**Background**

Buyers of furniture for studies, hotels and houses by the sea want a brass telescope on a folding wooden floor tripod. It stands in the room as an ornament, but it must also work: guests look at ships, the landscape and the Moon. It is a premium product, so finish and feel come before price.

**Goals**

- An upright image at 15 to 25 times, a clear aperture of at least 40 mm and a field of at least 1 degree.
- Sharp from 20 m to infinity, focused with one hand, without creeping afterwards.
- With the telescope level, the eyepiece height adjusts from 1.15 m or lower to 1.35 m or higher.
- It turns full circle and can be locked there. It tilts from 20 degrees below level to 50 above, and stays where it is let go. Wear in the tilt can be taken up without tools.
- With its adjusters tightened by hand, each leg holds 150 N along its length, as when somebody leans on it.
- It stays up on a 10 degree slope at any height and aim.
- The legs stay spread when it is lifted, and fold without anything being taken off. The front lens has a dust cover that can't be mislaid.

**Constraints**

- Telescope no longer than 1.3 m at any focus. Standing, the product stays within a floor circle of 1.4 m. Mass 10 kg at most.
- Used in heated rooms, and on a terrace in dry weather. Dust must stay out; rain need not.
- No outside accessories have to fit. Threads are metric.
- 500 a year, from a craft workshop that turns brass and works hardwood. Its lathes take tube up to 500 mm long, and there is no money for dies or permanent moulds.

The designer's answer:

**What the view asks of the barrel**

The image must be upright. A Galilean eyepiece does that with one lens, but at 21 times its field is roughly 46/(21 × 715) rad, or 0.2 degrees, against the 1 degree asked. Porro prisms would put a step in the barrel. Roof prisms keep it straight, but their roof edge must be true to a few seconds of arc. I choose a lens relay: two cemented achromats of 50 mm focal length turn the image over at 1:1.

Two more of the same achromats, about 29 mm apart, make the eyepiece: 50 × 50/(100 − 29) = 35 mm. With an objective of 750 mm that gives 750/35 = 21 times. An objective of 500 mm would give only 14 times. One of 900 mm would bring the extended telescope to about 1,325 mm, which is too long. The objective is 50 mm across with 46 mm clear. A 15 mm field stop shows 15/750 rad, or 1.15 degrees.

**A barrel that fits the lathe**

The barrel is drawn brass tube, 57.15 mm across with a 1.2 mm wall, in lengths of 410 and 300 mm. A turned coupling joins them, carries a baffle and takes the mount. The optical threads have 0.75 mm pitch; on the barrel's 55.5 mm thread that leaves 0.8 mm of wall outside the major diameter.

The dew shield has a 1.6 mm wall, because weight in front offsets the eye end. The objective cell is bonded on a plain spigot, so the eye for the cover's chain can be turned to the underside. The cover grips the dew shield with three felt pads squeezed by 10%.

**Focusing without creep**

Focusing at 20 m moves the image by 0.75²/(20 − 0.75) m, or 29 mm. I provide 47 mm, which reaches 15 m and leaves 7 mm inside the infinity position for short-sighted eyes.

One dioptre at the eyepiece is 35²/1000 = 1.2 mm. A drawtube pushed by hand is hard to set that finely against its felt. A rack and pinion would do it, but needs cut teeth and puts a knob on the side. I use a ring with a helical groove of 16 mm lead: 1.2 mm is then 27 degrees of turn, and the full stroke takes just under three turns. A steel pin joins the groove to the drawtube and runs in a straight slot of the guide tube, whose ends are the stops. The groove climbs at 7.6 degrees, so friction above 0.13 locks it, and felt adds drag.

**A tilt that holds by friction**

The barrel weighs about 4.1 kg, and its centre lies 53 mm from the tilt axis. The worst moment is 4.1 × 9.81 × 0.053 = 2.1 N m, or about 2.4 with the eyepiece drawn out and the cover hanging on its chain.

A fork with two solid cheeks would hardly bend to follow wear. The stem therefore has one cheek, and the broad head of the M8 tilt bolt acts as the other. Two 18 mm fibre washers lie between them and the lug's 6 mm tongue. Four disc springs, pressed by 0.9 mm, give 0.9 kN. At a friction of 0.28 and a radius of 6.9 mm, two faces brake with 2 × 900 × 0.28 × 0.0069 = 3.5 N m. A flat on the bolt's head lies on a ledge of the stem, so tilting can't undo the wing nut.

For panning, a 20 mm spigot turns in the socket. A thumbscrew's point stands in its groove, keeps it from lifting out and locks it.

**Legs that shorten and a spread that holds**

Legs of fixed length could lower the eyepiece only by spreading. To reach 1.15 m they would stand at 46 degrees, on a floor circle of 2.2 m. So the legs telescope: a lower leg of 37 × 17.5 mm slides on the tongues of two mahogany rails and travels 491 mm.

A splay of 22 degrees puts the feet 590 mm from the centre. At 15 degrees the product would tip on a slope of about 8 degrees; at 28 degrees the feet would leave the 1.4 m circle.

An M6 thumbscrew in a brass band pushes one long rail against the lower leg, and the band holds the other rail. On an 18 mm knob a pinch gives 0.4 N m, which with a dry thread would hold about 150 N or less. The legs' knobs are therefore 36 mm across: they double the torque and hold up to about 300 N dry. On a greased thread 0.8 N m gives about 0.8/(0.16 × 0.006) = 830 N, and two faces at a friction of 0.35 then hold about 580 N.

The band must bear that thrust. Each of its sides pulls with 415 N, 3.3 mm outside the boss's flange. At 26 mm wide and 2.5 mm thick it is bent there with 415 × 3.3/(26 × 2.5²/6) = 51 MPa; a band of 18 × 1.9 mm would see about 115 MPa and stay bent, as brazing leaves the brass soft, with a yield of some 90 MPa. At the fixed rail the sides pull 7.55 mm outside the rail's flat, and 415 × 7.55/(26 × 2.5²/6) is about 116 MPa. There the band yields until it lies on the rail's rounding, some 0.3 mm away, which then supports it. The wide band also makes room for a longer pressure plate. This lies on the 6 mm flat of the rail's rounded edge over 22.6 mm and presses with 830/(6 × 22.6) = 6.1 MPa. Mahogany dents at about 7.5 MPa, and the plate of an 18 mm band would press with 9.

Three 1.9 mm brass arms run from the rails to a collar on the central post. With the legs open, the arms drop 5 mm towards the rails, so their tension pulls the collar down onto its stop. Felt in the collar grips the post when the product is lifted. Pushing the collar up 63 mm folds all three legs.

**How the workshop makes it**

- **Turned pieces**, apart from the drive pin and the erector cell, are free-cutting brass C360. Lens seats and their threads are cut in one chucking; shoulders get reliefs so that they seat. Lug, stem, ferrules and collar are turned first, then milled and drilled in jigs.
- **Tubes** are C260 in stock diameters, faced and threaded.
- **The hub** is sand-cast, which needs only a pattern, and its hinge cheeks are milled.
- **Bands, plates, shoes and arms** are laser-cut from C260, bands and plates 2.5 mm thick, shoes and arms 1.9 mm. All but the arms are then bent.
- **Rails and lower legs** are planed mahogany strips with the grain lengthwise, routed, stained and varnished.
- **The erector cell** is aluminium, which saves weight at the eye end.

Lenses, chain, felt tape, washers, disc springs, wing nut, rivets and wood screws are bought.

**Order of assembly**

1. Braze the bosses to bands and socket, and the lug to the coupling. Solder the feet to the shoes. Then polish and lacquer.
2. Build the legs: lower leg between its rails, band, plate, screws, ferrules and bracket.
3. Load the lenses into relay and eyepiece. Put the relay into the drawtube, pass this into the guide tube, add thrust ring and pin, wind on the focus ring, and close with ring nut and eyepiece.
4. Join tubes, reducer and eye end to the coupling. Bond the objective cell with its eye hole underneath, then add objective, dew shield, cover and chain.
5. Fit the stem with washers, bolt, springs and wing nut.
6. Clamp the hub between socket and post, add collar and stop, hinge the legs, rivet the arms, seat the telescope and fit its thumbscrew.

**Check against the brief**

- **Image:** met. Upright, 21 times, 46 mm clear, 1.15 degrees. Towards the field's edge the focus drifts by an estimated 2.6 dioptres, which comes from using four alike stock achromats. This stays open: either relay or eyepiece gets lenses that flatten the field, or the buyer must be asked whether a soft edge will do.
- **Focus:** met by calculation, 15 m to infinity. An objective 1% short in focal length would use up the 7 mm reserve, so each batch must be measured. Creep is to be tested, as is whether one hand can turn the ring without shifting the aim.
- **Eyepiece height:** met, 1.03 to 1.49 m.
- **Pan and tilt:** range met, full circle and 64 degrees each way. The tilt's hold, 3.5 against 2.4 N m, is to be tested. Wear of 0.1 mm costs about a ninth of it, and the wing nut takes that up by hand. Locking the pan is missed. The locked pan holds an estimated 1.4 N m, or about 2.4 N at the drawn-out eyecup: enough to keep its aim, but a push will turn it. Before release the lock must be made to grip harder, until it withstands the hand on the focus ring; that push has to be measured first, and the model still has the weaker lock. A 36 mm knob like the legs' doesn't fit there, as it would strike the wing nut.
- **Leg load of 150 N:** to be tested. By calculation a leg holds about 580 N with its thumbscrew greased and up to about 300 N dry. A leg that slips can bring down whoever leans on it, so both states must be tried. The trial must also show that the pressure plate doesn't dent the wood, as 6.1 MPa is not far below the limit, and that the band's brazed seam holds where the band beds down on the fixed rail.
- **Slope:** met by estimate. With the centre of mass about 1.21 m up and 28 mm off centre at worst, it tips at atan((295 − 28)/1,210) = 12 degrees. With the legs in, the result is also about 12.
- **Lifting:** the felt's grip is to be tested.
- **Folding and cover:** met; nothing comes off, and the cover hangs on its chain.
- **Size and mass:** met. 1,175 mm long when drawn out, a 1.2 m floor circle, 8.7 kg.
- **Dust:** missed. Felt seals the drawtube all round, but the cover's three 10 mm pads leave a 1.35 mm gap between them, and the eyecup's 14 mm hole is open to the eye lens. Before release the cover needs a full ring of felt and the eyecup a lid. Neither is in the model yet, and both are then to be tested.
- **Rooms and terrace:** not shown. How much the mahogany swells, against the play of the sliding legs, must still be worked out.
- **Tube length:** met, 410 mm at most.
- **Threads:** met, all are metric.
- **Cost:** not costed. Nor have the workshop's hours for 500 a year been added up, which has to come first.

design.py (build123d, millimetres) builds the pieces and their assembly, and ends with product, the parts list, where each made piece names the folder of its shop programs. Its other words: bodies: what moves as one, the first standing still; joins: how the copies of a body hold; joints: a tree, each at 0 in the pose drawn; after: joints that move first; holds_by: the pair that keeps a setting, or hand, or load; lifted: off the floor for this move; stops: copies that meet at the end of a range; loops: pins that close a linkage; couples: gears, screws, belts and cables; order: each copy with the way it comes from, and how far; show: about six seconds of the product at work; comes_out: pulls right out; slack: loose by nature, but captive; in_place: wound, tied or threaded where it sits; yearly: how many are made in a year; spec: the ratings, loads, sizes and flows of such a product. Part 1 of 2:

FILE: design.py
"""Brass refractor on a hardwood floor tripod with telescoping legs and a spreader."""
from collections import namedtuple
from math import atan2, cos, degrees, hypot, pi, radians, sin, sqrt, tan

from build123d import *


# ---- Barrel. Its pieces are drawn along z, which points to the eye; their +x points down.
BARREL_D, SLEEVE_D = 57.15, 63.5  # drawn tube, 2 1/4 and 2 1/2 in
FRONT_TUBE_L, REAR_TUBE_L, SLEEVE_L = 410, 300, 100
TUBE_WALL, FINE, SPIGOT_L = 1.2, 0.75, 9  # wall; pitch and length of the optical threads
SLEEVE_WALL, BOND_L, BOND_GAP = 1.6, 15, 0.1  # the heavier sleeve offsets the eye end; the cell's bonded spigot
BARREL_M, SLEEVE_M, OBJECTIVE_M, GUIDE_M, NUT_M, DRAW_M, EYECUP_M, LENS_M = 55.5, 61, 52, 37, 35, 30, 28, 24
CAP_D, CAP_L, CAP_RIM, CAP_WAIST_D, RIM_R = 72, 16, 3, 70, 1
CAP_FLOOR, FELT_T, FELT_W, FELT_GAP = 2.5, 1.5, 10, 1.35  # the felts are squeezed by 10%
CELL_D, CELL_L, CELL_RIM, CELL_NECK_D, CELL_NECK = 69, 47, 11, 60, 15
COUPLING_D, COUPLING_L, EDGE = 59, 22, 0.5
REDUCER_D, REDUCER_RIM, REDUCER_R, REDUCER_NECK_D, REDUCER_L = 61.5, 20, 6, 42, 46
BARREL_BORE, REDUCER_BORE, BAFFLE_D, BAFFLE_Z, BAFFLE_T, WEB = 50, 52, 30, 9, 2, 4
EYE_M, EYE_R, EYE_WIRE, EYE_RISE, EYE_Z = 2.5, 2.6, 1.2, 4, 40  # the chain's eyes; EYE_Z along the cell
LINKS, LINK_W, LINK_WIRE, LINK_SLACK, CHAIN_SAG = 29, 6.4, 1.2, 0.7, 74

# ---- Eye end
GUIDE_D, GUIDE_L = 38.1, 48
RING_D, RING_L, RING_NECK_D, RING_NECK, THRUST_L, BEVEL = 49, 54, 44, 12, 5, 1.5
NUT_L, NUT_COLLAR, NUT_BEAD_Z, BEAD_D, BEAD_W = 59, 15, 7, 46, 3
FLANGE_D, FLANGE_L, DRAW_OUT = 39, 5, 3
EYECUP_D, EYECUP_L, EYECUP_WAIST_D, EYECUP_RIM, EYECUP_R = 42, 19, 34, 8, 2
DRAW_D, DRAW_L, DRAW_BORE, PEEP_D = 31.75, 182, 29.25, 14
GUIDE_BORE, GUIDE_RELIEF, JOURNAL_D, END_PLAY, FELT_SEAT = 31.95, 38, 36, 0.2, 12
DRAW_FELT_W, FELT_LIP, FELT_LIP_D = 5, 2, 33.2  # the drawtube's felt lies in a recess
STROKE, LEAD, HELIX_W, HELIX_D, LEAD_IN = 47, 16, 5, 41, 0.3  # infinity is sharp 7 out from home, 15 m at the end
PIN_D, PIN_H, PIN_M, PIN_L, SLOT_W = 4.8, 4.2, 3, 6, 4.9
RING_Z = GUIDE_L + THRUST_L  # the ring's front face, along the guide tube
PIN_Z = (RING_L - STROKE) / 2  # from that face
PIN_IN_DRAW = DRAW_L - DRAW_OUT - NUT_L - END_PLAY - RING_L + PIN_Z

# ---- Optics: 750 mm objective, 1:1 relay and 35 mm eyepiece, so 21 times and upright, over 1.1 degrees
# Five cemented achromats of N-BK7 crown and SF5 flint. Relay and eyepiece are a pair each, with their crowns face to face.
Lens = namedtuple("Lens", "d clear thick crown flint")  # crown and flint: the radii of the two convex faces
OBJECTIVE = Lens(50, 46, 10, 463, 990)  # f 750; the crown is 6 thick, cemented at R 338
ACHROMAT = Lens(22, 20, 9, 30.4, 64.5)  # f 50; the crown is 7 thick, cemented at R 22.2
RELAY_L, RELAY_STOP_Z, RELAY_STOP_D, RELAY_STOP_T, FIELD_D, LENS_PLAY = 101, 64.5, 4.5, 1, 15, 0.2
OBJECTIVE_Z, ERECTOR_Z, FIELD_LENS_Z, EYE_LENS_Z = 33, 6, -29.5, 13  # the seats of the flint faces in their cells
FIELD_STOP_L, FIELD_STOP_THREAD, FIELD_STOP_D, LOCK_L, NOTCH = 11.5, 7, 25, 4, 1
EYECUP_THREAD, EYECUP_FLOOR = 7, EYE_LENS_Z + LOCK_L - FLANGE_L + 0.5  # the eyecup seats on the flange, clear of lens and ring

# ---- Mount
TILT, TILT_DOWN, TILT_UP = 5, 64.5, 64.2  # the barrel swings until it lies on the tripod's head
PIVOT_Z, PIVOT_DROP = 14, 48  # the tilt axis, above the socket and below the barrel's axis
STEM_D, STEM_FOOT_D, STEM_FOOT, LUG_D, LUG_SEAT = 22, 24, 3, 20, 27.6
FORK_W, FORK_PLAY, FORK_DEPTH, LUG_T, LUG_SHOULDER, LUG_PIN_D, LUG_PIN = 18, 0.3, 10.5, 6, 11.5, 10, 2.5
# The stem has one cheek. The tilt bolt's head is the other: it slides on a ledge, which keeps it from turning.
BOLT_M, BOLT_PLAY, BOLT_L, BOLT_THREAD, BOLT_RIM, BOLT_DOME, BOLT_FLAT, LEDGE_PLAY = 8, 0.04, 30, 16, 3, 1.5, 8, 0.05
WASHER_D, WASHER_HOLE, FIBRE_T = 18, 8.4, 1
# Four DIN 2093 A 16 discs in series, each 1.25 high when free: 0.9 mm of travel for 0.9 kN, which brakes the tilt with 3.5 N m.
SPRINGS, SPRING_D, SPRING_HOLE, SPRING_T, SPRING_H = 4, 16, 8.2, 0.9, 1.02
WING_SPAN, WING_H, WING_T, WING_FOOT_D, WING_TOP_D, WING_BOSS = 40, 20, 3, 16, 13, 10  # the nut lies behind the stem
FORK_GAP = LUG_T + 2 * FIBRE_T
SOCKET_D, SOCKET_L, CONE_D, CONE_NECK_D, CONE_L, LOCK_DROP = 33, 57, 34, 27, 20, 23
PAN_BORE, PAN_DEPTH, PAN_L, PAN_GROOVE_D, PAN_GROOVE_W = 20, 32, 30, 16.5, 5
SCREW_M, SCREW_L, KNOB_D, CLAMP_KNOB_D, KNOB_RIM, KNOB_DOME, BOSS_D, BOSS_L = 6, 21.5, 18, 36, 4, 2, 12, 8  # the legs have the large knobs
POINT_D, POINT_TIP, POINT_L = 4.4, 2.4, 3  # the thumbscrews' threads and tips are greased
BOSS_FLANGE_D, BOSS_FLANGE, BOSS_SEAT, SCREW_HOLE, SPOT_PLAY = 14.5, 1.5, 11.5, 7, 0.5  # the flange bears inside the band

# ---- Tripod. A leg's pieces are drawn with z up the leg, x outward and y along the hinge.
SPLAY, HEADING, HINGE_R = 22, 93, 44
RAIL_PITCH, RAIL_W, RAIL_T, RAIL_ROUND, RAIL_END, WOOD_BEVEL = 52, 21, 18, 6, 810, 1
TONGUE_W, TONGUE_H, WOOD_PLAY = 8, 3, 0.5
RAIL_LAND, RAIL_EASE, EASE_R = 620, 0.4, 5  # a rail grips only below RAIL_LAND; above, it is eased off the leg
FERRULE_D, FERRULE_END, CUP_TOP, FERRULE_HEAD_D, FERRULE_EYE, RIVET_Z, RIVET_D = 23, 46, 12, 19, 8, 32, 3
CUP_BORE, CUP_DEPTH, CUP_MOUTH, TENON_D, TENON_L = 17, 28, 1.2, 16.8, 27
HINGE_HEAD_D, HINGE_HEAD_RIM, HINGE_HEAD, HINGE_SLOT = 12, 1, 3.5, 2
HINGE_D, HINGE_THREAD, HINGE_TAPPED, HINGE_DRILLED = 8, 10, 12, 16
WAVE_D, WAVE_HOLE, WAVE_T, WAVE_GAP = 16, 8.4, 0.5, 0.9  # a curved washer, DIN 137 form A, takes up each eye's end play
HUB_T, HUB_TOP, HUB_FLAT, HUB_FILLET = 16, 13, 22, 8
HUB_BOTTOM, HUB_ARM_W = HUB_TOP - HUB_T, RAIL_PITCH - FERRULE_EYE - 2 * WAVE_GAP
LEG_W, LEG_T, LEG_TOP, LEG_END = RAIL_PITCH - RAIL_W + 2 * TONGUE_H, RAIL_T - WOOD_PLAY, 671, 1448
PAIR = (RAIL_PITCH + RAIL_W) / 2  # half the width over two rails
SHEET, BEND_R = 1.9, 2
BAND_Z, BAND_W, BAND_T, BAND_R, BAND_PLAY, BAND_ROOM = 708, 26, 2.5, 2, 0.3, 5.1
PLATE_T, PLATE_W, PLATE_EAR, PLATE_R = BAND_T, 17, 8, 2
SHOE_L, SHOE_SCREWS = 33, [(0, 14), (-9, 26), (9, 26)]
BALL_D, BALL_DROP, BALL_NECK_D = 13, 9, 8
BALL_PIN_D, BALL_PIN = 6, 6
WoodScrew = namedtuple("WoodScrew", "d length pilot hole")  # their heads are 2 d across
SHOE_SCREW, BRACKET_SCREW = WoodScrew(3, 12, 2.1, 3.3), WoodScrew(3.5, 16, 2.5, 3.8)  # countersunk
STOP_SCREW, BAND_SCREW = WoodScrew(4, 12, 2.8, 4.2), WoodScrew(4, 16, 2.8, 4.2)  # DIN 96, round head
STOP_Z = BAND_Z - BAND_W / 2 - STOP_SCREW.d

# ---- Spreader
POST_D, POST_L = 19.05, 182  # drawn tube, 3/4 in
POST_BORE, POST_M, POST_THREAD, STUD_L, HUB_HOLE, COLLAR_BORE = 15, 16, 19, 16, 16.5, 19.35
COLLAR_D, COLLAR_L, COLLAR_PIN_R = 23.5, 30, 18.5
EAR_T, EAR_FILLET = 4, 3.5  # the ears of collar and brackets, which the arms are riveted to
END_STOP_D, END_STOP_L, END_KNOB_D = 24, 3, 8
ARM_W, ARM_PLAY, PIVOT_HOLE = 9, 0.2, 3.2  # the rivets are set over a shim, which leaves the play
BRACKET_Z, BRACKET_W, BRACKET_RISE, BRACKET_END, BRACKET_T, BRACKET_NOSE = 190, 12, 17, 33, 4.5, 5
CHEEK = SHEET / 2 + ARM_PLAY  # from an arm's middle to what stands beside it


def bracket_pin(splay):
    """Radius and height (from the hinges) of an arm's outer rivet."""
    a, inward = radians(splay), RAIL_T / 2 + BRACKET_RISE
    return HINGE_R + BRACKET_Z * sin(a) - inward * cos(a), -BRACKET_Z * cos(a) - inward * sin(a)


COLLAR_Z = HUB_BOTTOM - POST_L
ARM_RUN, ARM_FALL = bracket_pin(SPLAY)[0] - COLLAR_PIN_R, COLLAR_Z + ARM_W / 2 - bracket_pin(SPLAY)[1]
ARM_L = hypot(ARM_RUN, ARM_FALL)

# ---- Threads on each piece's own axis, from the free end to the shoulder
Thread = namedtuple("Thread", "male d pitch start end relief")


def male(d, start, end, pitch=FINE, relief=1.5):
    return Thread(True, d, pitch, start, end, relief)


def female(d, start, end, pitch=FINE, relief=0):
    return Thread(False, d, pitch, start, end, relief)


def both_ends(d, length, depth=SPIGOT_L + 1, **kind):
    return [female(d, 0, depth, **kind), female(d, length, length - depth, **kind)]


NUT_SEAT = RING_Z + RING_L + END_PLAY
HINGE_SHANK = FERRULE_EYE + WAVE_GAP
THREADS = {
    "Sleeve": [female(SLEEVE_M, SLEEVE_L, SLEEVE_L - SPIGOT_L - 1)],
    "Objective cell": [male(SLEEVE_M, -SPIGOT_L, 0), female(OBJECTIVE_M, 16, OBJECTIVE_Z - OBJECTIVE.thick + 3, relief=1.5)],
    "Objective ring": [male(OBJECTIVE_M, 0, -LOCK_L, relief=0)],
    "Front tube": [female(BARREL_M, FRONT_TUBE_L, FRONT_TUBE_L - SPIGOT_L - 1)],
    "Coupling": [male(BARREL_M, s * (COUPLING_L / 2 + SPIGOT_L), s * COUPLING_L / 2) for s in (-1, 1)],
    "Rear tube": both_ends(BARREL_M, REAR_TUBE_L),
    "Reducer": [male(BARREL_M, -SPIGOT_L, 0), female(GUIDE_M, REDUCER_L, REDUCER_L - SPIGOT_L - 1)],
    "Guide tube": [male(GUIDE_M, -SPIGOT_L, 0), male(NUT_M, NUT_SEAT + SPIGOT_L, NUT_SEAT)],
    "Ring nut": [female(NUT_M, 0, SPIGOT_L + 1)],
    "Drawtube": [female(DRAW_M, DRAW_L, DRAW_L - SPIGOT_L - 1)],
    "Drive pin": [male(PIN_M, -PIN_L, 0, 0.5)],
    "Erector cell": both_ends(LENS_M, RELAY_L, ERECTOR_Z + 1.5, relief=1.5),
    "Lens ring": [male(LENS_M, 0, -LOCK_L, relief=0)],
    "Field stop": [male(LENS_M, 0, -FIELD_STOP_THREAD)],
    "Eyepiece cell": [male(DRAW_M, -SPIGOT_L, 0), male(EYECUP_M, FLANGE_L + EYECUP_THREAD, FLANGE_L),
                      female(LENS_M, FIELD_LENS_Z - 5, FIELD_LENS_Z + 1.5, relief=1.5),
                      female(LENS_M, EYE_LENS_Z + LOCK_L, EYE_LENS_Z - 1.5, relief=1.5)],
    "Eyecup": [female(EYECUP_M, 0, EYECUP_THREAD + 1.5, relief=1.5)],
    "Tilt bolt": [male(BOLT_M, -BOLT_L, BOLT_THREAD - BOLT_L, 1.25, 0)],
    "Socket": [male(POST_M, -HUB_T - STUD_L, -HUB_T + 4, 1, 2)],
    "Post": both_ends(POST_M, POST_L, POST_THREAD, pitch=1),
    "End stop": [male(POST_M, STUD_L, 0, 1, 2)],
    "Thumbscrew": [male(SCREW_M, POINT_L, SCREW_L, 1, 2)],
    "Pan screw": [male(SCREW_M, POINT_L, SCREW_L, 1, 2)],
    "Boss": [female(SCREW_M, BOSS_L, -BOSS_FLANGE, 1)],
    "Hinge screw": [male(SCREW_M, -HINGE_THREAD, 0, 1, 2)],
}


# ---- Features, added to the part that is being built
def rod(d, z0, z1, mode=Mode.ADD):
    with Locations((0, 0, (z0 + z1) / 2)):
        Cylinder(d / 2, abs(z1 - z0), mode=mode)


def bore(d, z0, z1):
    rod(d, z0, z1, Mode.SUBTRACT)


def cone(d0, z0, d1, z1, mode=Mode.ADD):
    with Locations((0, 0, (z0 + z1) / 2)):
        Cone(d0 / 2, d1 / 2, z1 - z0, mode=mode)


def groove(d, z0, z1):
    """Takes off all that lies outside d."""
    with BuildSketch(Plane.XZ) as cut:
        with Locations((d / 2, min(z0, z1))):
            Rectangle(CAP_D, abs(z1 - z0), align=Align.MIN)
    revolve(cut.sketch, Axis.Z, mode=Mode.SUBTRACT)


def rim(d, z):
    """The circular edge of that diameter and height."""
    return edges().filter_by(GeomType.CIRCLE).filter_by(lambda e: abs(2 * e.radius - d) + abs(e.arc_center.Z - z) < 1e-3)


def hole(at, into, d, depth, point=False, countersink=0):
    """A hole from a point along a direction, flat or with the drill's point."""
    with Locations(Plane(at, z_dir=into)):
        bore(d, 0, depth)
        if point:
            cone(d, depth, 0, depth + d / 2 / tan(radians(59)), Mode.SUBTRACT)
        if countersink:
            cone(countersink, 0, 0, countersink / 2, Mode.SUBTRACT)


def slot(z, depth, width=1.6):
    """A driver's slot along x, down from z."""
    with Locations((0, 0, z)):
        Box(CAP_D, width, 2 * depth, mode=Mode.SUBTRACT)


def dome(d, z, height):
    with BuildSketch(Plane.XZ) as half:
        with BuildLine():
            Polyline((0, z + height), (0, z), (d / 2, z))
            TangentArc((0, z + height), (d / 2, z), tangent=(1, 0))
        make_face()
    revolve(half.sketch, Axis.Z)


def threads(name):
    """The piece's threads at their major diameter, with lead-in and relief."""
    for t in THREADS[name]:
        runout = t.end + (t.relief if t.start > t.end else -t.relief)
        if t.male:
            rod(t.d, t.start, runout)
            chamfer(rim(t.d, t.start), 0.6 * t.pitch)
            if t.relief:
                groove(t.d - 1.4 * t.pitch, runout, t.end)
                rod(t.d - 1.4 * t.pitch, runout, t.end)
        else:
            bore(t.d, t.start, t.end)
            if t.relief:
                bore(t.d + 0.2, runout, t.end)


def sag(radius, d):
    return radius - sqrt(radius ** 2 - d ** 2 / 4)


def seat(lens):
    """Between the two circles that a lens is held by."""
    return lens.thick - sag(lens.crown, lens.clear) - sag(lens.flint, lens.clear)


# ---- Telescope
def make_cap():
    front, back = -CAP_FLOOR, CAP_L - CAP_FLOOR
    with BuildPart() as cap:
        rod(CAP_D, front, back)
        fillet(rim(CAP_D, front) + rim(CAP_D, back), RIM_R)
        groove(CAP_WAIST_D, front + CAP_RIM, back - CAP_RIM)
        bore(SLEEVE_D + 2 * FELT_GAP, 0, back)
        bore(EYE_M, front, 0)
    return cap.part


def tube(name, d, length, inside, lead_in=None):
    """lead_in: the end that is pushed into a felt."""
    with BuildPart() as piece:
        rod(d, 0, length)
        if lead_in is not None:
            chamfer(rim(d, lead_in), EDGE)
        bore(inside, 0, length)
        threads(name)
    return piece.part


def make_sleeve():
    return tube("Sleeve", SLEEVE_D, SLEEVE_L, SLEEVE_D - 2 * SLEEVE_WALL, lead_in=0)


def make_front_tube():
    return tube("Front tube", BARREL_D, FRONT_TUBE_L, BARREL_D - 2 * TUBE_WALL)


def make_rear_tube():
    return tube("Rear tube", BARREL_D, REAR_TUBE_L, BARREL_D - 2 * TUBE_WALL)


def make_objective_cell():
    spigot, back = BARREL_D - 2 * (TUBE_WALL + BOND_GAP), CELL_L + BOND_L
    with BuildPart() as cell:
        rod(CELL_D, 0, CELL_RIM)
        cone(CELL_D, CELL_RIM, CELL_NECK_D, CELL_L - CELL_NECK)
        rod(CELL_NECK_D, CELL_L - CELL_NECK, CELL_L)
        rod(spigot, CELL_L, back)  # plain, so that the chain's eye can be turned to the underside
        chamfer(rim(CELL_D, 0) + rim(CELL_NECK_D, CELL_L) + rim(spigot, back), EDGE)
        threads("Objective cell")
        bore(OBJECTIVE_M + 1, -SPIGOT_L, THREADS["Objective cell"][1].start)
        bore(OBJECTIVE.d + LENS_PLAY, 0, OBJECTIVE_Z)
        bore(OBJECTIVE.clear, 0, back)
        bore(BARREL_BORE, OBJECTIVE_Z + WEB, back)
        hole((CELL_NECK_D / 2, 0, EYE_Z), (-1, 0, 0), EYE_M, CELL_NECK_D / 4)
    return cell.part


def lock_ring(name, clear):
    """A threaded ring that bears on a lens at z = 0."""
    back = THREADS[name][0].end
    with BuildPart() as ring:
        threads(name)
        bore(clear, back, 0)
        slot(back, NOTCH)
    return ring.part


def make_objective_ring():
    return lock_ring("Objective ring", OBJECTIVE.clear)


def make_lens_ring():
    return lock_ring("Lens ring", ACHROMAT.clear)


def make_field_stop():
    with BuildPart() as stop:
        rod(FIELD_STOP_D, -FIELD_STOP_L, -FIELD_STOP_THREAD)  # knurled
        threads("Field stop")
        bore(FIELD_D, -FIELD_STOP_L, 0)
        bore(ACHROMAT.clear, 1 - FIELD_STOP_L, 0)
    return stop.part


def make_coupling():
    half = COUPLING_L / 2
    with BuildPart() as coupling:
        rod(COUPLING_D, -half, half)
        chamfer(rim(COUPLING_D, -half) + rim(COUPLING_D, half), EDGE)
        threads("Coupling")
        bore(BAFFLE_D, -COUPLING_L, COUPLING_L)  # baffle
        bore(BARREL_BORE, -COUPLING_L, BAFFLE_Z - BAFFLE_T)
        bore(BARREL_BORE, BAFFLE_Z, COUPLING_L)
        hole((LUG_SEAT, 0, 0), (1, 0, 0), LUG_D + SPOT_PLAY, LUG_D)
        hole((LUG_SEAT, 0, 0), (-1, 0, 0), LUG_PIN_D, LUG_D / 2)
    return coupling.part


def make_reducer():
    with BuildPart() as reducer:
        rod(REDUCER_D, 0, REDUCER_RIM)
        rod(REDUCER_NECK_D, REDUCER_RIM, REDUCER_L)
        fillet(rim(REDUCER_D, REDUCER_RIM), REDUCER_R)
        chamfer(rim(REDUCER_D, 0) + rim(REDUCER_NECK_D, REDUCER_L), EDGE)
        groove(REDUCER_NECK_D - 2, REDUCER_RIM, REDUCER_RIM + 3)
        threads("Reducer")
        bore(GUIDE_M - FINE, -SPIGOT_L, REDUCER_L)
        bore(REDUCER_BORE, -SPIGOT_L, REDUCER_RIM - WEB)
    return reducer.part


def make_guide_tube():
    with BuildPart() as guide:
        rod(GUIDE_D, 0, GUIDE_L)
        rod(JOURNAL_D - 0.08, GUIDE_L, NUT_SEAT)
        threads("Guide tube")
        bore(GUIDE_BORE, -SPIGOT_L, NUT_SEAT + SPIGOT_L)
        bore(GUIDE_BORE + 2, -SPIGOT_L, GUIDE_RELIEF)
        with BuildSketch(Plane.YZ):  # the pin's slot, whose ends stop the drawtube
            with Locations((0, RING_Z + RING_L / 2)):
                SlotCenterToCenter(STROKE, SLOT_W, rotation=90)
        extrude(amount=GUIDE_D, mode=Mode.SUBTRACT)
    return guide.part


def make_thrust_ring():
    """The bead in front of the focus ring, which covers the end of its groove."""
    with BuildPart() as ring:
        rod(BEAD_D, 0, THRUST_L)
        fillet(rim(BEAD_D, 0), BEVEL)
        chamfer(rim(BEAD_D, THRUST_L), EDGE)
        bore(JOURNAL_D, 0, THRUST_L)
        chamfer(rim(JOURNAL_D, 0), LEAD_IN)
    return ring.part

def focus_ring_blank():
    with BuildPart() as ring:
        rod(RING_NECK_D, 0, RING_NECK)
        rod(RING_D, RING_NECK, RING_L)  # knurled
        chamfer(rim(RING_D, RING_NECK) + rim(RING_D, RING_L), BEVEL)
        bore(JOURNAL_D, 0, RING_L)
        chamfer(rim(JOURNAL_D, 0) + rim(JOURNAL_D, RING_L), LEAD_IN)
    return ring.part


def make_focus_ring():
    with BuildPart() as turn:  # one turn of the right-hand groove
        with BuildLine():
            Helix(LEAD, LEAD, HELIX_D / 2)
        with BuildSketch(Plane.XZ):
            with Locations((HELIX_D / 2, 0)):
                Rectangle(HELIX_D - JOURNAL_D, HELIX_W, align=(Align.MAX, Align.CENTER))
        sweep(is_frenet=True)
    with BuildPart() as ring:
        add(focus_ring_blank())
        for k in range(-1, RING_L // LEAD + 1):
            with Locations((0, 0, PIN_Z + k * LEAD)):
                add(turn.part, mode=Mode.SUBTRACT)
    return ring.part

def make_ring_nut():
    with BuildPart() as nut:
        rod(GUIDE_D, 0, NUT_L)
        rod(RING_NECK_D, 0, NUT_COLLAR)
        rod(BEAD_D, NUT_BEAD_Z, NUT_BEAD_Z + BEAD_W)
        rod(GUIDE_D + BEAD_W, NUT_L - BEAD_W, NUT_L)
        chamfer(rim(RING_NECK_D, NUT_COLLAR) + rim(GUIDE_D + BEAD_W, NUT_L), 1)
        threads("Ring nut")
        bore(FELT_LIP_D, 0, NUT_L)
        bore(DRAW_D + 2 * FELT_GAP, NUT_L - FELT_LIP - DRAW_FELT_W, NUT_L - FELT_LIP)
        bore(NUT_M - FINE, 0, NUT_L - FELT_SEAT)
    return nut.part


def make_drawtube():
    with BuildPart() as draw:
        add(tube("Drawtube", DRAW_D, DRAW_L, DRAW_BORE, lead_in=DRAW_L))
        hole((0, 0, PIN_IN_DRAW), (1, 0, 0), PIN_M + 0.1, DRAW_D)
    return draw.part


def drive_pin_blank():
    with BuildPart() as pin:
        rod(PIN_D, 0, PIN_H)
        threads("Drive pin")
    return pin.part


def make_drive_pin():
    with BuildPart() as pin:
        add(drive_pin_blank())
        slot(PIN_H, NOTCH, 0.8)
    return pin.part


def make_erector_cell():
    with BuildPart() as cell:
        rod(DRAW_BORE - 0.25, 0, RELAY_L)
        bore(RELAY_STOP_D, 0, RELAY_L)
        for end, way in ((0, 1), (RELAY_L, -1)):
            bore(ACHROMAT.clear, end, RELAY_STOP_Z - way * RELAY_STOP_T / 2)
            bore(ACHROMAT.d + LENS_PLAY, end, end + way * (ERECTOR_Z + seat(ACHROMAT)))
        threads("Erector cell")
        hole((0, 0, PIN_IN_DRAW), (1, 0, 0), PIN_M, DRAW_D)
    return cell.part


def make_eyepiece_cell():
    front, back = (t.start for t in THREADS["Eyepiece cell"][2:])
    with BuildPart() as cell:
        rod(FLANGE_D, 0, FLANGE_L)
        fillet(rim(FLANGE_D, 0) + rim(FLANGE_D, FLANGE_L), RIM_R)
        rod(DRAW_M - 3, front, -SPIGOT_L)
        rod(EYECUP_M - 1.5, FLANGE_L + EYECUP_THREAD, back)
        threads("Eyepiece cell")
        bore(ACHROMAT.clear, front, back)
        bore(ACHROMAT.d + LENS_PLAY, front, FIELD_LENS_Z + seat(ACHROMAT))
        bore(ACHROMAT.d + LENS_PLAY, EYE_LENS_Z - seat(ACHROMAT), back)
    return cell.part


def make_eyecup():
    with BuildPart() as cup:
        rod(EYECUP_WAIST_D, 0, EYECUP_L)
        rod(EYECUP_D, EYECUP_L - EYECUP_RIM, EYECUP_L)
        fillet(rim(EYECUP_WAIST_D, EYECUP_L - EYECUP_RIM), BEVEL)
        fillet(rim(EYECUP_D, EYECUP_L - EYECUP_RIM) + rim(EYECUP_D, EYECUP_L), EYECUP_R)
        threads("Eyecup")
        bore(EYECUP_M - FINE, 0, EYECUP_FLOOR)
        bore(PEEP_D, 0, EYECUP_L)
        cone(PEEP_D, EYECUP_FLOOR + 1, EYECUP_WAIST_D, EYECUP_L, Mode.SUBTRACT)
    return cup.part


# ---- Mount
def lug_blank():
    top = PIVOT_DROP - LUG_SEAT
    with BuildPart() as lug:
        rod(LUG_D, 0, top)
        dome(LUG_D, 0, -LUG_D / 2)
        rod(LUG_PIN_D - 0.1, top, top + LUG_PIN)
    return lug.part


def flats(across, z):
    """Two flats, square to y, on all that lies above z."""
    with Locations(*[(0, s * (across + CAP_D) / 2, z + CAP_D / 2) for s in (-1, 1)]):
        Box(CAP_D, CAP_D, CAP_D, mode=Mode.SUBTRACT)


def make_lug():
    with BuildPart() as lug:
        add(lug_blank())
        with Locations(Rot(180, 0, 0)):
            flats(LUG_T, -LUG_SHOULDER)
        hole((0, -LUG_T, 0), (0, 1, 0), BOLT_M, 2 * LUG_T)
    return lug.part


def stem_blank():
    with BuildPart() as stem:
        rod(STEM_FOOT_D, 0, STEM_FOOT)
        rod(STEM_D, STEM_FOOT, PIVOT_Z)
        dome(STEM_D, PIVOT_Z, STEM_D / 2)
        rod(PAN_BORE - 0.06, -PAN_L, 0)
        chamfer(rim(PAN_BORE - 0.06, -PAN_L) + rim(STEM_FOOT_D, STEM_FOOT), EDGE)
        groove(PAN_GROOVE_D, -LOCK_DROP - PAN_GROOVE_W / 2, -LOCK_DROP + PAN_GROOVE_W / 2)
    return stem.part


def make_stem():
    floor = PIVOT_Z - FORK_DEPTH
    with BuildPart() as stem:
        add(stem_blank())
        flats(FORK_W, floor)
        with Locations((0, -FORK_PLAY / 2, floor + STEM_D)):
            Box(2 * STEM_D, FORK_GAP + FORK_PLAY, 2 * STEM_D, mode=Mode.SUBTRACT)
        with Locations((0, -STEM_D, PIVOT_Z - BOLT_FLAT - LEDGE_PLAY + STEM_D)):  # the ledge
            Box(2 * STEM_D, 2 * STEM_D, 2 * STEM_D, mode=Mode.SUBTRACT)
        hole((0, 0, PIVOT_Z), (0, 1, 0), BOLT_M, STEM_D)
    return stem.part


def tilt_bolt_blank(journal=BOLT_M - BOLT_PLAY):
    with BuildPart() as bolt:
        rod(STEM_D, 0, BOLT_RIM)
        dome(STEM_D, BOLT_RIM, BOLT_DOME)
        rod(journal, BOLT_THREAD - BOLT_L, 0)  # plain under lug and cheek
        threads("Tilt bolt")
    return bolt.part


def make_tilt_bolt():
    with BuildPart() as bolt:
        add(tilt_bolt_blank())
        with Locations((0, -BOLT_FLAT - STEM_D / 2, 0)):
            Box(STEM_D, STEM_D, STEM_D, mode=Mode.SUBTRACT)
    return bolt.part


def make_socket():
    stud, lock = THREADS["Socket"][0], SOCKET_L - LOCK_DROP
    with BuildPart() as socket:
        cone(CONE_D, 0, CONE_NECK_D, CONE_L)
        rod(SOCKET_D, CONE_L, SOCKET_L)
        chamfer(rim(SOCKET_D, SOCKET_L), 3)
        chamfer(rim(SOCKET_D, CONE_L), RIM_R)
        rod(POST_M, stud.end, 0)
        threads("Socket")
        bore(PAN_BORE, SOCKET_L - PAN_DEPTH, SOCKET_L)
        chamfer(rim(PAN_BORE, SOCKET_L), EDGE)
        hole((BOSS_SEAT, 0, lock), (1, 0, 0), BOSS_D, BOSS_L)
        hole((0, 0, lock), (1, 0, 0), SCREW_HOLE, SOCKET_D)
    return socket.part


def make_boss():
    with BuildPart() as boss:
        rod(BOSS_D - 0.1, 0, BOSS_L)
        chamfer(rim(BOSS_D - 0.1, BOSS_L), BEVEL)
        rod(BOSS_FLANGE_D, -BOSS_FLANGE, 0)
        chamfer(rim(BOSS_FLANGE_D, -BOSS_FLANGE), EDGE)
        threads("Boss")
    return boss.part


def knobbed(name, knob):
    with BuildPart() as screw:
        rod(POINT_D, 0, POINT_L)
        chamfer(rim(POINT_D, 0), (POINT_D - POINT_TIP) / 2)
        rod(knob, SCREW_L, SCREW_L + KNOB_RIM)  # knurled
        dome(knob, SCREW_L + KNOB_RIM, KNOB_DOME)
        chamfer(rim(knob, SCREW_L), EDGE)
        threads(name)
    return screw.part


def make_thumbscrew():
    return knobbed("Thumbscrew", CLAMP_KNOB_D)


def make_pan_screw():
    """Its knob stays clear of the wing nut and the barrel."""
    return knobbed("Pan screw", KNOB_D)


# ---- Tripod
def hub_plan(stock=0):
    with BuildSketch() as plan:
        with PolarLocations(0, 3):
            Rectangle(HINGE_R + HUB_T / 2 + stock, HUB_ARM_W + 2 * stock, align=(Align.MIN, Align.CENTER))
        fillet(vertices().sort_by_distance((0, 0, 0))[:3], HUB_FILLET - stock)
    return plan.sketch


def hub_arms():
    """Top, underside and ends stay as cast; the mould parts at the hinges' height."""
    with BuildPart() as arms:
        with BuildSketch(Plane.XZ):
            with BuildLine():
                Polyline((HINGE_R, HUB_T / 2), (HUB_FLAT, HUB_TOP), (0, HUB_TOP), (0, HUB_BOTTOM), (HUB_FLAT, HUB_BOTTOM), (HINGE_R, -HUB_T / 2))
                TangentArc((HINGE_R, -HUB_T / 2), (HINGE_R, HUB_T / 2), tangent=(1, 0))
            make_face()
        arm = extrude(amount=HUB_ARM_W / 2 + 3, both=True, mode=Mode.PRIVATE)
        with PolarLocations(0, 3):
            add(arm)
    return arms.part


def make_hub():
    with BuildPart() as hub:
        add(hub_arms())
        extrude(hub_plan(), amount=HUB_T, both=True, mode=Mode.INTERSECT)
        bore(HUB_HOLE, HUB_BOTTOM, HUB_TOP)
        for at, into in HINGE_HOLES:
            hole(at, into, SCREW_M, HINGE_TAPPED)
            hole(at, into, SCREW_M - 1, HINGE_DRILLED, point=True)
    return hub.part


HINGE_HOLES = [(Vector(HINGE_R, s * HUB_ARM_W / 2).rotate(Axis.Z, a), Vector(0, -s).rotate(Axis.Z, a))
               for a in (0, 120, 240) for s in (-1, 1)]


def hinge_screw_blank():
    with BuildPart() as screw:
        rod(HINGE_D - 0.05, 0, HINGE_SHANK)
        rod(HINGE_HEAD_D, HINGE_SHANK, HINGE_SHANK + HINGE_HEAD_RIM)
        dome(HINGE_HEAD_D, HINGE_SHANK + HINGE_HEAD_RIM, HINGE_HEAD - HINGE_HEAD_RIM)
        threads("Hinge screw")
    return screw.part


def make_hinge_screw():
    with BuildPart() as screw:
        add(hinge_screw_blank())
        slot(HINGE_SHANK + HINGE_HEAD, HINGE_SLOT)
    return screw.part


def ferrule_blank():
    with BuildPart() as ferrule:
        rod(FERRULE_D, -FERRULE_END, -CUP_TOP)
        rod(FERRULE_HEAD_D, -CUP_TOP, 0)
        dome(FERRULE_HEAD_D, 0, FERRULE_HEAD_D / 2)
        chamfer(rim(FERRULE_D, -CUP_TOP), BEVEL)
        bore(CUP_BORE, -FERRULE_END, CUP_DEPTH - FERRULE_END)
        chamfer(rim(CUP_BORE, -FERRULE_END), CUP_MOUTH)
    return ferrule.part


def make_ferrule():
    with BuildPart() as ferrule:
        add(ferrule_blank())
        flats(FERRULE_EYE, -CUP_TOP)
        hole((0, -FERRULE_EYE, 0), (0, 1, 0), HINGE_D, 2 * FERRULE_EYE)
        hole((-FERRULE_D, 0, -RIVET_Z), (1, 0, 0), RIVET_D + 0.1, 2 * FERRULE_D)
    return ferrule.part


def rail_holes(side):
    """Place, direction, diameter and depth, for the rivet, the bracket's screw and, in the fixed rail, the band's."""
    holes = [((-TENON_D / 2, 0, -RIVET_Z), (1, 0, 0), RIVET_D + 0.1, TENON_D + 1),
             ((-RAIL_T / 2, 0, -BRACKET_Z), (1, 0, 0), BRACKET_SCREW.pilot, BRACKET_SCREW.length - BRACKET_T + 1)]
    return holes + [((0, -RAIL_W / 2, -BAND_Z), (0, 1, 0), BAND_SCREW.pilot, BAND_SCREW.length - 1)] * (side < 0)


def rail(side):
    """The origin is on the hinge; the rounded edge faces side * y."""
    with BuildPart() as piece:
        with BuildSketch(Plane.XY.offset(-FERRULE_END)):
            with Locations((0, side * TONGUE_H / 2)):
                Rectangle(RAIL_T, RAIL_W - TONGUE_H)
            chamfer(vertices().filter_by(lambda v: v.Y * side < 0), WOOD_BEVEL)
            fillet(vertices().filter_by(lambda v: v.Y * side > 0), RAIL_ROUND)
            with Locations((0, -side * (RAIL_W - TONGUE_H) / 2)):
                Rectangle(TONGUE_W, TONGUE_H)
        extrude(amount=FERRULE_END - RAIL_END)
        with BuildSketch(Plane.YZ.offset(TONGUE_W / 2), Plane.YZ.offset(TONGUE_W / 2 - RAIL_T)):
            with Locations((side * (TONGUE_H + RAIL_EASE - RAIL_W / 2 - EASE_R), -RAIL_LAND / 2)):
                SlotCenterToCenter(RAIL_LAND, 2 * EASE_R, rotation=90)
        extrude(amount=RAIL_T - TONGUE_W, mode=Mode.SUBTRACT)
        rod(TENON_D, -FERRULE_END, TENON_L - FERRULE_END)
        for place in rail_holes(side):
            hole(*place, point=True)
    return piece.part


def make_clamp_rail():
    return rail(1)


def make_fixed_rail():
    return rail(-1)


LEG_HOLES = [((-LEG_T / 2, 0, LEG_END - STOP_Z), (1, 0, 0), STOP_SCREW.pilot, STOP_SCREW.length + 1), ((0, 0, 0), (0, 0, 1), BALL_PIN_D, BALL_PIN + 2),
             *[((LEG_T / 2, y, z), (-1, 0, 0), SHOE_SCREW.pilot, SHOE_SCREW.length - 1) for y, z in SHOE_SCREWS]]


def make_lower_leg():
    with BuildPart() as leg:
        with BuildSketch():
            Rectangle(LEG_T, LEG_W)
            chamfer(vertices(), WOOD_BEVEL)
            with GridLocations(0, LEG_W, 1, 2):
                Rectangle(TONGUE_W + WOOD_PLAY, 2 * (TONGUE_H + WOOD_PLAY), mode=Mode.SUBTRACT)
        extrude(amount=LEG_END - LEG_TOP)
        with BuildSketch(Plane.XZ):  # the end's outer edge clears the shoe's bend
            with Locations((LEG_T / 2, 0)):
                RegularPolygon(BEND_R, 4)
        extrude(amount=LEG_W, both=True, mode=Mode.SUBTRACT)
        for place in LEG_HOLES:
            hole(*place, point=True)
    return leg.part


# Bent strips: the plane of the section, the corners of its middle line, thickness, inside radii and width.
Strip = namedtuple("Strip", "plane corners t radii width")
BAND_X, BAND_NEAR, BAND_FAR = (RAIL_T + BAND_T) / 2 + BAND_PLAY, PAIR + BAND_ROOM + BAND_T / 2, -PAIR - BAND_T / 2
SEAM, PLATE_Z, SHOE_X = 0.05, (BAND_W + PLATE_T) / 2 + BAND_PLAY, (LEG_T + SHEET) / 2  # the band's seam lies on the fixed rail
BAND = Strip(Plane.XY, [(SEAM, BAND_FAR), (BAND_X, BAND_FAR), (BAND_X, BAND_NEAR), (-BAND_X, BAND_NEAR), (-BAND_X, BAND_FAR),
                        (-SEAM, BAND_FAR)], BAND_T, [RAIL_ROUND, BAND_R, BAND_R, RAIL_ROUND], BAND_W)
PLATE = Strip(Plane.YZ, [(PLATE_EAR, PLATE_Z), (PLATE_T / 2, PLATE_Z), (PLATE_T / 2, -PLATE_Z), (PLATE_EAR, -PLATE_Z)], PLATE_T, [PLATE_R] * 2, PLATE_W)
SHOE = Strip(Plane.XZ, [(-LEG_T / 2, -SHEET / 2), (SHOE_X, -SHEET / 2), (SHOE_X, SHOE_L)], SHEET, [BEND_R], LEG_W)


def bent(strip):
    with BuildSketch(strip.plane) as section:
        with BuildLine():
            FilletPolyline(*strip.corners, radius=[r + strip.t / 2 for r in strip.radii])
        trace(line_width=strip.t)
    extrude(section.sketch, amount=strip.width / 2, both=True)


def make_band():
    with BuildPart() as band:
        bent(BAND)
        hole((0, 0, 0), (0, 1, 0), BOSS_D, 2 * PAIR)
        hole((0, 0, 0), (0, -1, 0), BAND_SCREW.hole, 2 * PAIR)
    return band.part


def make_pressure_plate():
    with BuildPart() as plate:
        bent(PLATE)
    return plate.part


def make_shoe():
    with BuildPart() as shoe:
        bent(SHOE)
        bore(BALL_PIN_D, -SHEET, 0)
        for y, z in SHOE_SCREWS:
            hole((LEG_T / 2 + SHEET, y, z), (-1, 0, 0), SHOE_SCREW.hole, SHEET, countersink=2 * SHOE_SCREW.d)
    return shoe.part


def make_ball_foot():
    with BuildPart() as foot:
        with Locations((0, 0, -BALL_DROP)):
            Sphere(BALL_D / 2)
        rod(BALL_NECK_D, -BALL_DROP, -SHEET)
        rod(BALL_PIN_D - 0.1, -SHEET, BALL_PIN)
        chamfer(rim(BALL_PIN_D - 0.1, BALL_PIN), EDGE)
    return foot.part


# ---- Spreader
def make_post():
    return tube("Post", POST_D, POST_L, POST_BORE)


def make_end_stop():
    with BuildPart() as stop:
        rod(END_STOP_D, -END_STOP_L, 0)  # knurled
        with Locations((0, 0, -END_STOP_L)):
            Sphere(END_KNOB_D / 2)
        threads("End stop")
    return stop.part


def collar_plan():
    with BuildSketch() as plan:
        Circle(COLLAR_D / 2)
        with PolarLocations(0, 3), Locations((0, CHEEK)):
            Rectangle(COLLAR_PIN_R + ARM_W / 2, EAR_T, align=Align.MIN)
        fillet(vertices().filter_by(lambda v: hypot(v.X, v.Y) < COLLAR_PIN_R and abs(v.Y) > 0.01), EAR_FILLET)
    return plan.sketch


COLLAR_HOLES = [(Vector(COLLAR_PIN_R, CHEEK, ARM_W / 2).rotate(Axis.Z, a), Vector(0, 1).rotate(Axis.Z, a)) for a in (0, 120, 240)]


def collar_blank():
    with BuildPart() as collar:
        rod(2 * COLLAR_D + 1, 0, ARM_W)
        rod(COLLAR_D, ARM_W, COLLAR_L)
        chamfer(rim(COLLAR_D, COLLAR_L), EDGE)
        bore(COLLAR_BORE, 0, COLLAR_L)
        bore(POST_D + 2 * FELT_GAP, COLLAR_L - FELT_SEAT, COLLAR_L)  # the felt's seat
    return collar.part


def make_collar():
    with BuildPart() as collar:
        add(collar_blank())
        extrude(collar_plan(), amount=COLLAR_L, mode=Mode.INTERSECT)
        for at, into in COLLAR_HOLES:
            hole(at, into, PIVOT_HOLE, EAR_T)
    return collar.part


def make_arm():
    with BuildPart() as arm:
        with BuildSketch():
            with Locations((ARM_L / 2, 0)):
                SlotCenterToCenter(ARM_L, ARM_W)
            with Locations((0, 0), (ARM_L, 0)):
                Circle(PIVOT_HOLE / 2, mode=Mode.SUBTRACT)
        extrude(amount=SHEET / 2, both=True)
    return arm.part


def bracket_plan():
    """A bar that lies on both rails at x = 0, with an ear for the arm."""
    with BuildSketch() as plan:
        Rectangle(BRACKET_T, 2 * BRACKET_END, align=(Align.MAX, Align.CENTER))
        with Locations((0, CHEEK)):
            Rectangle(BRACKET_RISE + BRACKET_W / 2, EAR_T, align=(Align.MAX, Align.MIN))
        fillet(vertices().filter_by(lambda v: abs(v.X + BRACKET_T) < 0.01 and abs(v.Y) < RAIL_PITCH / 2), EAR_FILLET)
        with Locations((EAR_FILLET - WOOD_PLAY, 0)):  # the lower leg passes under the bar
            SlotCenterToCenter(LEG_W, 2 * EAR_FILLET, rotation=90, mode=Mode.SUBTRACT)
    return plan.sketch


BRACKET_HOLES = [(-BRACKET_T, s * RAIL_PITCH / 2, 0) for s in (1, -1)]

def make_bracket():
    with BuildPart() as bracket:
        extrude(bracket_plan(), amount=BRACKET_W / 2, both=True)
        fillet(edges().filter_by(Axis.Y).group_by(Axis.X)[0], BRACKET_NOSE)
        hole((-BRACKET_RISE, CHEEK, 0), (0, 1, 0), PIVOT_HOLE, EAR_T)
        for place in BRACKET_HOLES:
            hole(place, (1, 0, 0), BRACKET_SCREW.hole, BRACKET_T, countersink=2 * BRACKET_SCREW.d)
    return bracket.part


# ---- Bought parts
def make_lens(lens):
    vertex, flint, crown = -sag(lens.flint, lens.clear), sag(lens.flint, lens.d), sag(lens.crown, lens.d)
    with BuildPart() as glass:
        rod(lens.d, vertex + flint, vertex + lens.thick - crown)
        dome(lens.d, vertex + flint, -flint)
        dome(lens.d, vertex + lens.thick - crown, crown)
    return glass.part


def make_washer(d, inside, thickness):
    with BuildPart() as washer:
        rod(d, 0, thickness)
        bore(inside, 0, thickness)
    return washer.part


def make_felt(on, width, length=0):
    """A strip round a tube of that diameter: a pad of some length, or a whole ring."""
    with BuildPart() as strip:
        with BuildSketch(Plane.XZ):
            with Locations((on / 2 + FELT_GAP, 0)):
                Rectangle(FELT_T, width, align=(Align.MAX, Align.MIN))
        revolve(axis=Axis.Z, revolution_arc=degrees(2 * length / (on + FELT_GAP)) or 360)
    return strip.part

def make_round_head(screw):
    head = 0.7 * screw.d
    with BuildPart() as piece:
        rod(screw.d, -screw.length, 0)
        rod(2 * screw.d, 0, head / 3)
        dome(2 * screw.d, head / 3, head * 2 / 3)
        slot(head, head / 2, screw.d / 4)
    return piece.part


def make_countersunk(screw):
    shank = 0.7 * screw.length
    with BuildPart() as piece:
        cone(0.2, -screw.length, screw.d, -shank)
        rod(screw.d, -shank, 0)
        cone(screw.d, -screw.d / 2, 2 * screw.d, 0)
        slot(0, screw.d / 4, screw.d / 4)
    return piece.part


def make_wing_nut():
    with BuildPart() as nut:
        cone(WING_FOOT_D, 0, WING_TOP_D, WING_BOSS)
        with BuildSketch(Plane.YZ):
            Polygon((BOLT_M / 2 + 1, WING_T), (WING_FOOT_D / 2, WING_T), (WING_SPAN / 2, WING_H - 6), (WING_SPAN / 2, WING_H),
                    (WING_SPAN / 2 - 8, WING_H), (BOLT_M / 2 + 1, WING_BOSS), align=None)
            fillet(vertices().filter_by(lambda v: v.X > WING_FOOT_D / 2 + 1), WING_T)
            mirror(about=Plane.YZ)
        extrude(amount=WING_T / 2, both=True)
        bore(BOLT_M, 0, WING_BOSS)
    return nut.part


def make_spring_washer():
    with BuildPart() as washer:
        with BuildSketch(Plane.XZ):
            Polygon((SPRING_D / 2, 0), (SPRING_D / 2, SPRING_T), (SPRING_HOLE / 2, SPRING_H), (SPRING_HOLE / 2, SPRING_H - SPRING_T), align=None)
        revolve(axis=Axis.Z)
    return washer.part


def make_rivet(grip):
    with BuildPart() as rivet:
        rod(RIVET_D, -grip, 0)
        dome(1.75 * RIVET_D, 0, 0.6 * RIVET_D)
        mirror(about=Plane.XY.offset(-grip / 2))
    return rivet.part


def make_chain_eye():
    with BuildPart() as eye:
        rod(EYE_M, -CAP_FLOOR, 0)
        rod(2 * EYE_M, 0, 1)
        with Locations(Plane.XZ * Pos(0, EYE_RISE)):
            Torus(EYE_R, EYE_WIRE / 2)
    return eye.part


# ---- Stations along the optical axis, from the coupling's middle
CELL_S = -COUPLING_L / 2 - FRONT_TUBE_L - CELL_L
CAP_S = CELL_S - SLEEVE_L
REDUCER_S = COUPLING_L / 2 + REAR_TUBE_L
GUIDE_S = REDUCER_S + REDUCER_L
NUT_S = GUIDE_S + NUT_SEAT
EYEPIECE_S = NUT_S + NUT_L + DRAW_OUT
DRAW_S = EYEPIECE_S - DRAW_L


# The chain runs from the cell's eye, round the cap's rim, to the cap's eye.
CELL_EYE, CAP_EYE = Vector(CELL_NECK_D / 2 + EYE_RISE, 0, CELL_S + EYE_Z), Vector(0, 0, CAP_S - CAP_FLOOR - EYE_RISE)
LEAVING, ARRIVING, EYE_HOLE_R = Vector(0.8, 0, -0.6), Vector(-1, 0, 0), EYE_R - EYE_WIRE / 2
CHAIN = Spline(CELL_EYE + LEAVING * EYE_HOLE_R, (CHAIN_SAG, 0, (CELL_EYE.Z + CAP_EYE.Z) / 2 + 3),
               *[CAP_EYE - ARRIVING * x for x in (CAP_D / 2 + 1, CAP_D / 4, EYE_HOLE_R)], tangents=(LEAVING, ARRIVING))
KNOTS = [CHAIN @ (k / LINKS) for k in range(LINKS + 1)]


def make_link():
    with BuildPart() as link:
        with BuildSketch(mode=Mode.PRIVATE) as oval:
            SlotOverall(CHAIN.length / LINKS + LINK_WIRE + LINK_SLACK, LINK_W - LINK_WIRE)
        path = oval.wire()
        with BuildSketch(Plane(path @ 0, z_dir=path % 0)):
            Circle(LINK_WIRE / 2)
        sweep(path=path)
    return link.part


# ---- Places
HEAD = Pos(0, 0, (LEG_END + BALL_DROP) * cos(radians(SPLAY)) + BALL_D / 2)
SOCKET = HEAD * Pos(0, 0, HUB_TOP)
STEM = SOCKET * Pos(0, 0, SOCKET_L)
PIVOT = STEM * Pos(0, 0, PIVOT_Z)
LUG = PIVOT * Rot(0, TILT, 0)
SCOPE = LUG * Pos(0, 0, PIVOT_DROP) * Rot(0, 90, 0)
SPOKES = [HEAD * Rot(0, 0, HEADING + 120 * k) for k in range(3)]
LEGS = [spoke * Pos(HINGE_R, 0, 0) * Rot(0, -SPLAY, 0) for spoke in SPOKES]
FEET = [leg * Pos(0, 0, -LEG_END) for leg in LEGS]
BANDS = [leg * Pos(0, 0, -BAND_Z) for leg in LEGS]
BRACKETS = [leg * Pos(-RAIL_T / 2, 0, -BRACKET_Z) for leg in LEGS]
ARMS = [spoke * Pos(COLLAR_PIN_R, 0, COLLAR_Z + ARM_W / 2) * Rot(0, degrees(atan2(ARM_FALL, ARM_RUN)), 0) * Rot(-90, 0, 0) for spoke in SPOKES]
TO_X, TO_Y, FROM_X, FROM_Y, FLIP = Rot(0, 90, 0), Rot(-90, 0, 0), Rot(0, -90, 0), Rot(90, 0, 0), Rot(180, 0, 0)
LOCK = SOCKET * Pos(0, 0, SOCKET_L - LOCK_DROP) * TO_X
STACK = PIVOT * TO_Y * Pos(0, 0, FORK_W / 2)
CLAMPS = [band * Pos(0, PAIR + PLATE_T, 0) * TO_Y for band in BANDS]
HINGES = [leg * side for leg in LEGS for side in (TO_Y, FROM_Y)]
FERRULES = [leg * Pos(0, s * RAIL_PITCH / 2, 0) for leg in LEGS for s in (1, -1)]
CHAIN_LINKS = [SCOPE * Plane((a + b) / 2, x_dir=b - a, z_dir=(0, 1, 0)).location * Rot(90 * (k % 2), 0, 0)
               for k, (a, b) in enumerate(zip(KNOTS, KNOTS[1:]), 1)]
PIVOT_GRIP = SHEET + ARM_PLAY + EAR_T


def at(station):
    return SCOPE * Pos(0, 0, station)


if __name__ == "__main__":
    erector, ocular, lens_ring = make_lens(ACHROMAT), make_lens(ACHROMAT), make_lens_ring()
    disc, pad = make_spring_washer(), make_felt(SLEEVE_D, FELT_W, FELT_W)
    link, eye, boss, thumbscrew = make_link(), make_chain_eye(), make_boss(), make_thumbscrew()
    fibre, wave = make_washer(WASHER_D, WASHER_HOLE, FIBRE_T), make_washer(WAVE_D, WAVE_HOLE, WAVE_T)
    ferrule, hinge_screw, clamp_rail, fixed_rail = make_ferrule(), make_hinge_screw(), make_clamp_rail(), make_fixed_rail()
    lower_leg, band, plate, shoe, foot = make_lower_leg(), make_band(), make_pressure_plate(), make_shoe(), make_ball_foot()
    bracket, arm, long_rivet, rivet = make_bracket(), make_arm(), make_rivet(FERRULE_D), make_rivet(PIVOT_GRIP)
    shoe_screw, bracket_screw = make_countersunk(SHOE_SCREW), make_countersunk(BRACKET_SCREW)
    stop_screw, band_screw = make_round_head(STOP_SCREW), make_round_head(BAND_SCREW)
    assembly = Compound(children=[
        SPOKES[0] * make_hub(),  # Hub-1
        SOCKET * make_socket(),  # Socket-1
        HEAD * Pos(0, 0, COLLAR_Z) * make_post(),  # Post-1
        HEAD * Pos(0, 0, COLLAR_Z) * make_end_stop(),  # End stop-1
        SPOKES[0] * Pos(0, 0, COLLAR_Z) * make_collar(),  # Collar-1
        HEAD * Pos(0, 0, COLLAR_Z + COLLAR_L - FELT_SEAT) * make_felt(POST_D, FELT_W),  # Collar felt-1
        *[p * arm for p in ARMS],  # Arm
        *[p * Pos(x, 0, CHEEK + EAR_T) * rivet for x in (0, ARM_L) for p in ARMS],  # Arm rivet
        *[p * bracket for p in BRACKETS],  # Bracket
        *[p * Pos(place) * FROM_X * bracket_screw for p in BRACKETS for place in BRACKET_HOLES],  # Bracket screw
        *[p * Pos(0, 0, HUB_ARM_W / 2) * hinge_screw for p in HINGES],  # Hinge screw
        *[p * Pos(0, 0, HUB_ARM_W / 2) * wave for p in HINGES],  # Hinge washer
        *[p * ferrule for p in FERRULES],  # Ferrule
        *[p * Pos(FERRULE_D / 2, 0, -RIVET_Z) * TO_X * long_rivet for p in FERRULES],  # Ferrule rivet
        *[p * clamp_rail for p in FERRULES[::2]],  # Clamp rail
        *[p * fixed_rail for p in FERRULES[1::2]],  # Fixed rail
        *[p * band for p in BANDS],  # Band
        *[p * Pos(0, -PAIR - BAND_T, 0) * FROM_Y * band_screw for p in BANDS],  # Band screw
        *[p * Pos(0, PAIR, 0) * plate for p in BANDS],  # Pressure plate
        *[p * Pos(0, PAIR + BAND_ROOM, 0) * TO_Y * boss for p in BANDS],  # Boss
        LOCK * Pos(0, 0, BOSS_SEAT + BOSS_L) * FLIP * boss,  # Boss-4
        *[p * thumbscrew for p in CLAMPS],  # Thumbscrew
        LOCK * Pos(0, 0, PAN_GROOVE_D / 2) * make_pan_screw(),  # Pan screw-1
        *[p * lower_leg for p in FEET],  # Lower leg
        *[p * Pos(-LEG_T / 2, 0, -STOP_Z) * FROM_X * stop_screw for p in LEGS],  # Stop screw
        *[p * shoe for p in FEET],  # Shoe
        *[p * Pos(LEG_T / 2 + SHEET, y, z) * TO_X * shoe_screw for p in FEET for y, z in SHOE_SCREWS],  # Shoe screw
        *[p * foot for p in FEET],  # Ball foot
        STEM * make_stem(),  # Stem-1
        *[PIVOT * side * Pos(0, 0, LUG_T / 2) * fibre for side in (FROM_Y, TO_Y)],  # Friction washer
        PIVOT * FROM_Y * Pos(0, 0, FORK_GAP / 2) * make_tilt_bolt(),  # Tilt bolt-1
        *[STACK * Pos(0, 0, k * SPRING_H) * side * disc for k in range(1, SPRINGS, 2) for side in (FLIP, Pos())],  # Spring washer
        STACK * Pos(0, 0, SPRINGS * SPRING_H) * make_wing_nut(),  # Wing nut-1
        LUG * make_lug(),  # Lug-1
        at(0) * make_coupling(),  # Coupling-1
        at(CELL_S + CELL_L) * make_front_tube(),  # Front tube-1
        at(CELL_S) * make_objective_cell(),  # Objective cell-1
        at(CELL_S + OBJECTIVE_Z) * FLIP * make_lens(OBJECTIVE),  # Objective-1
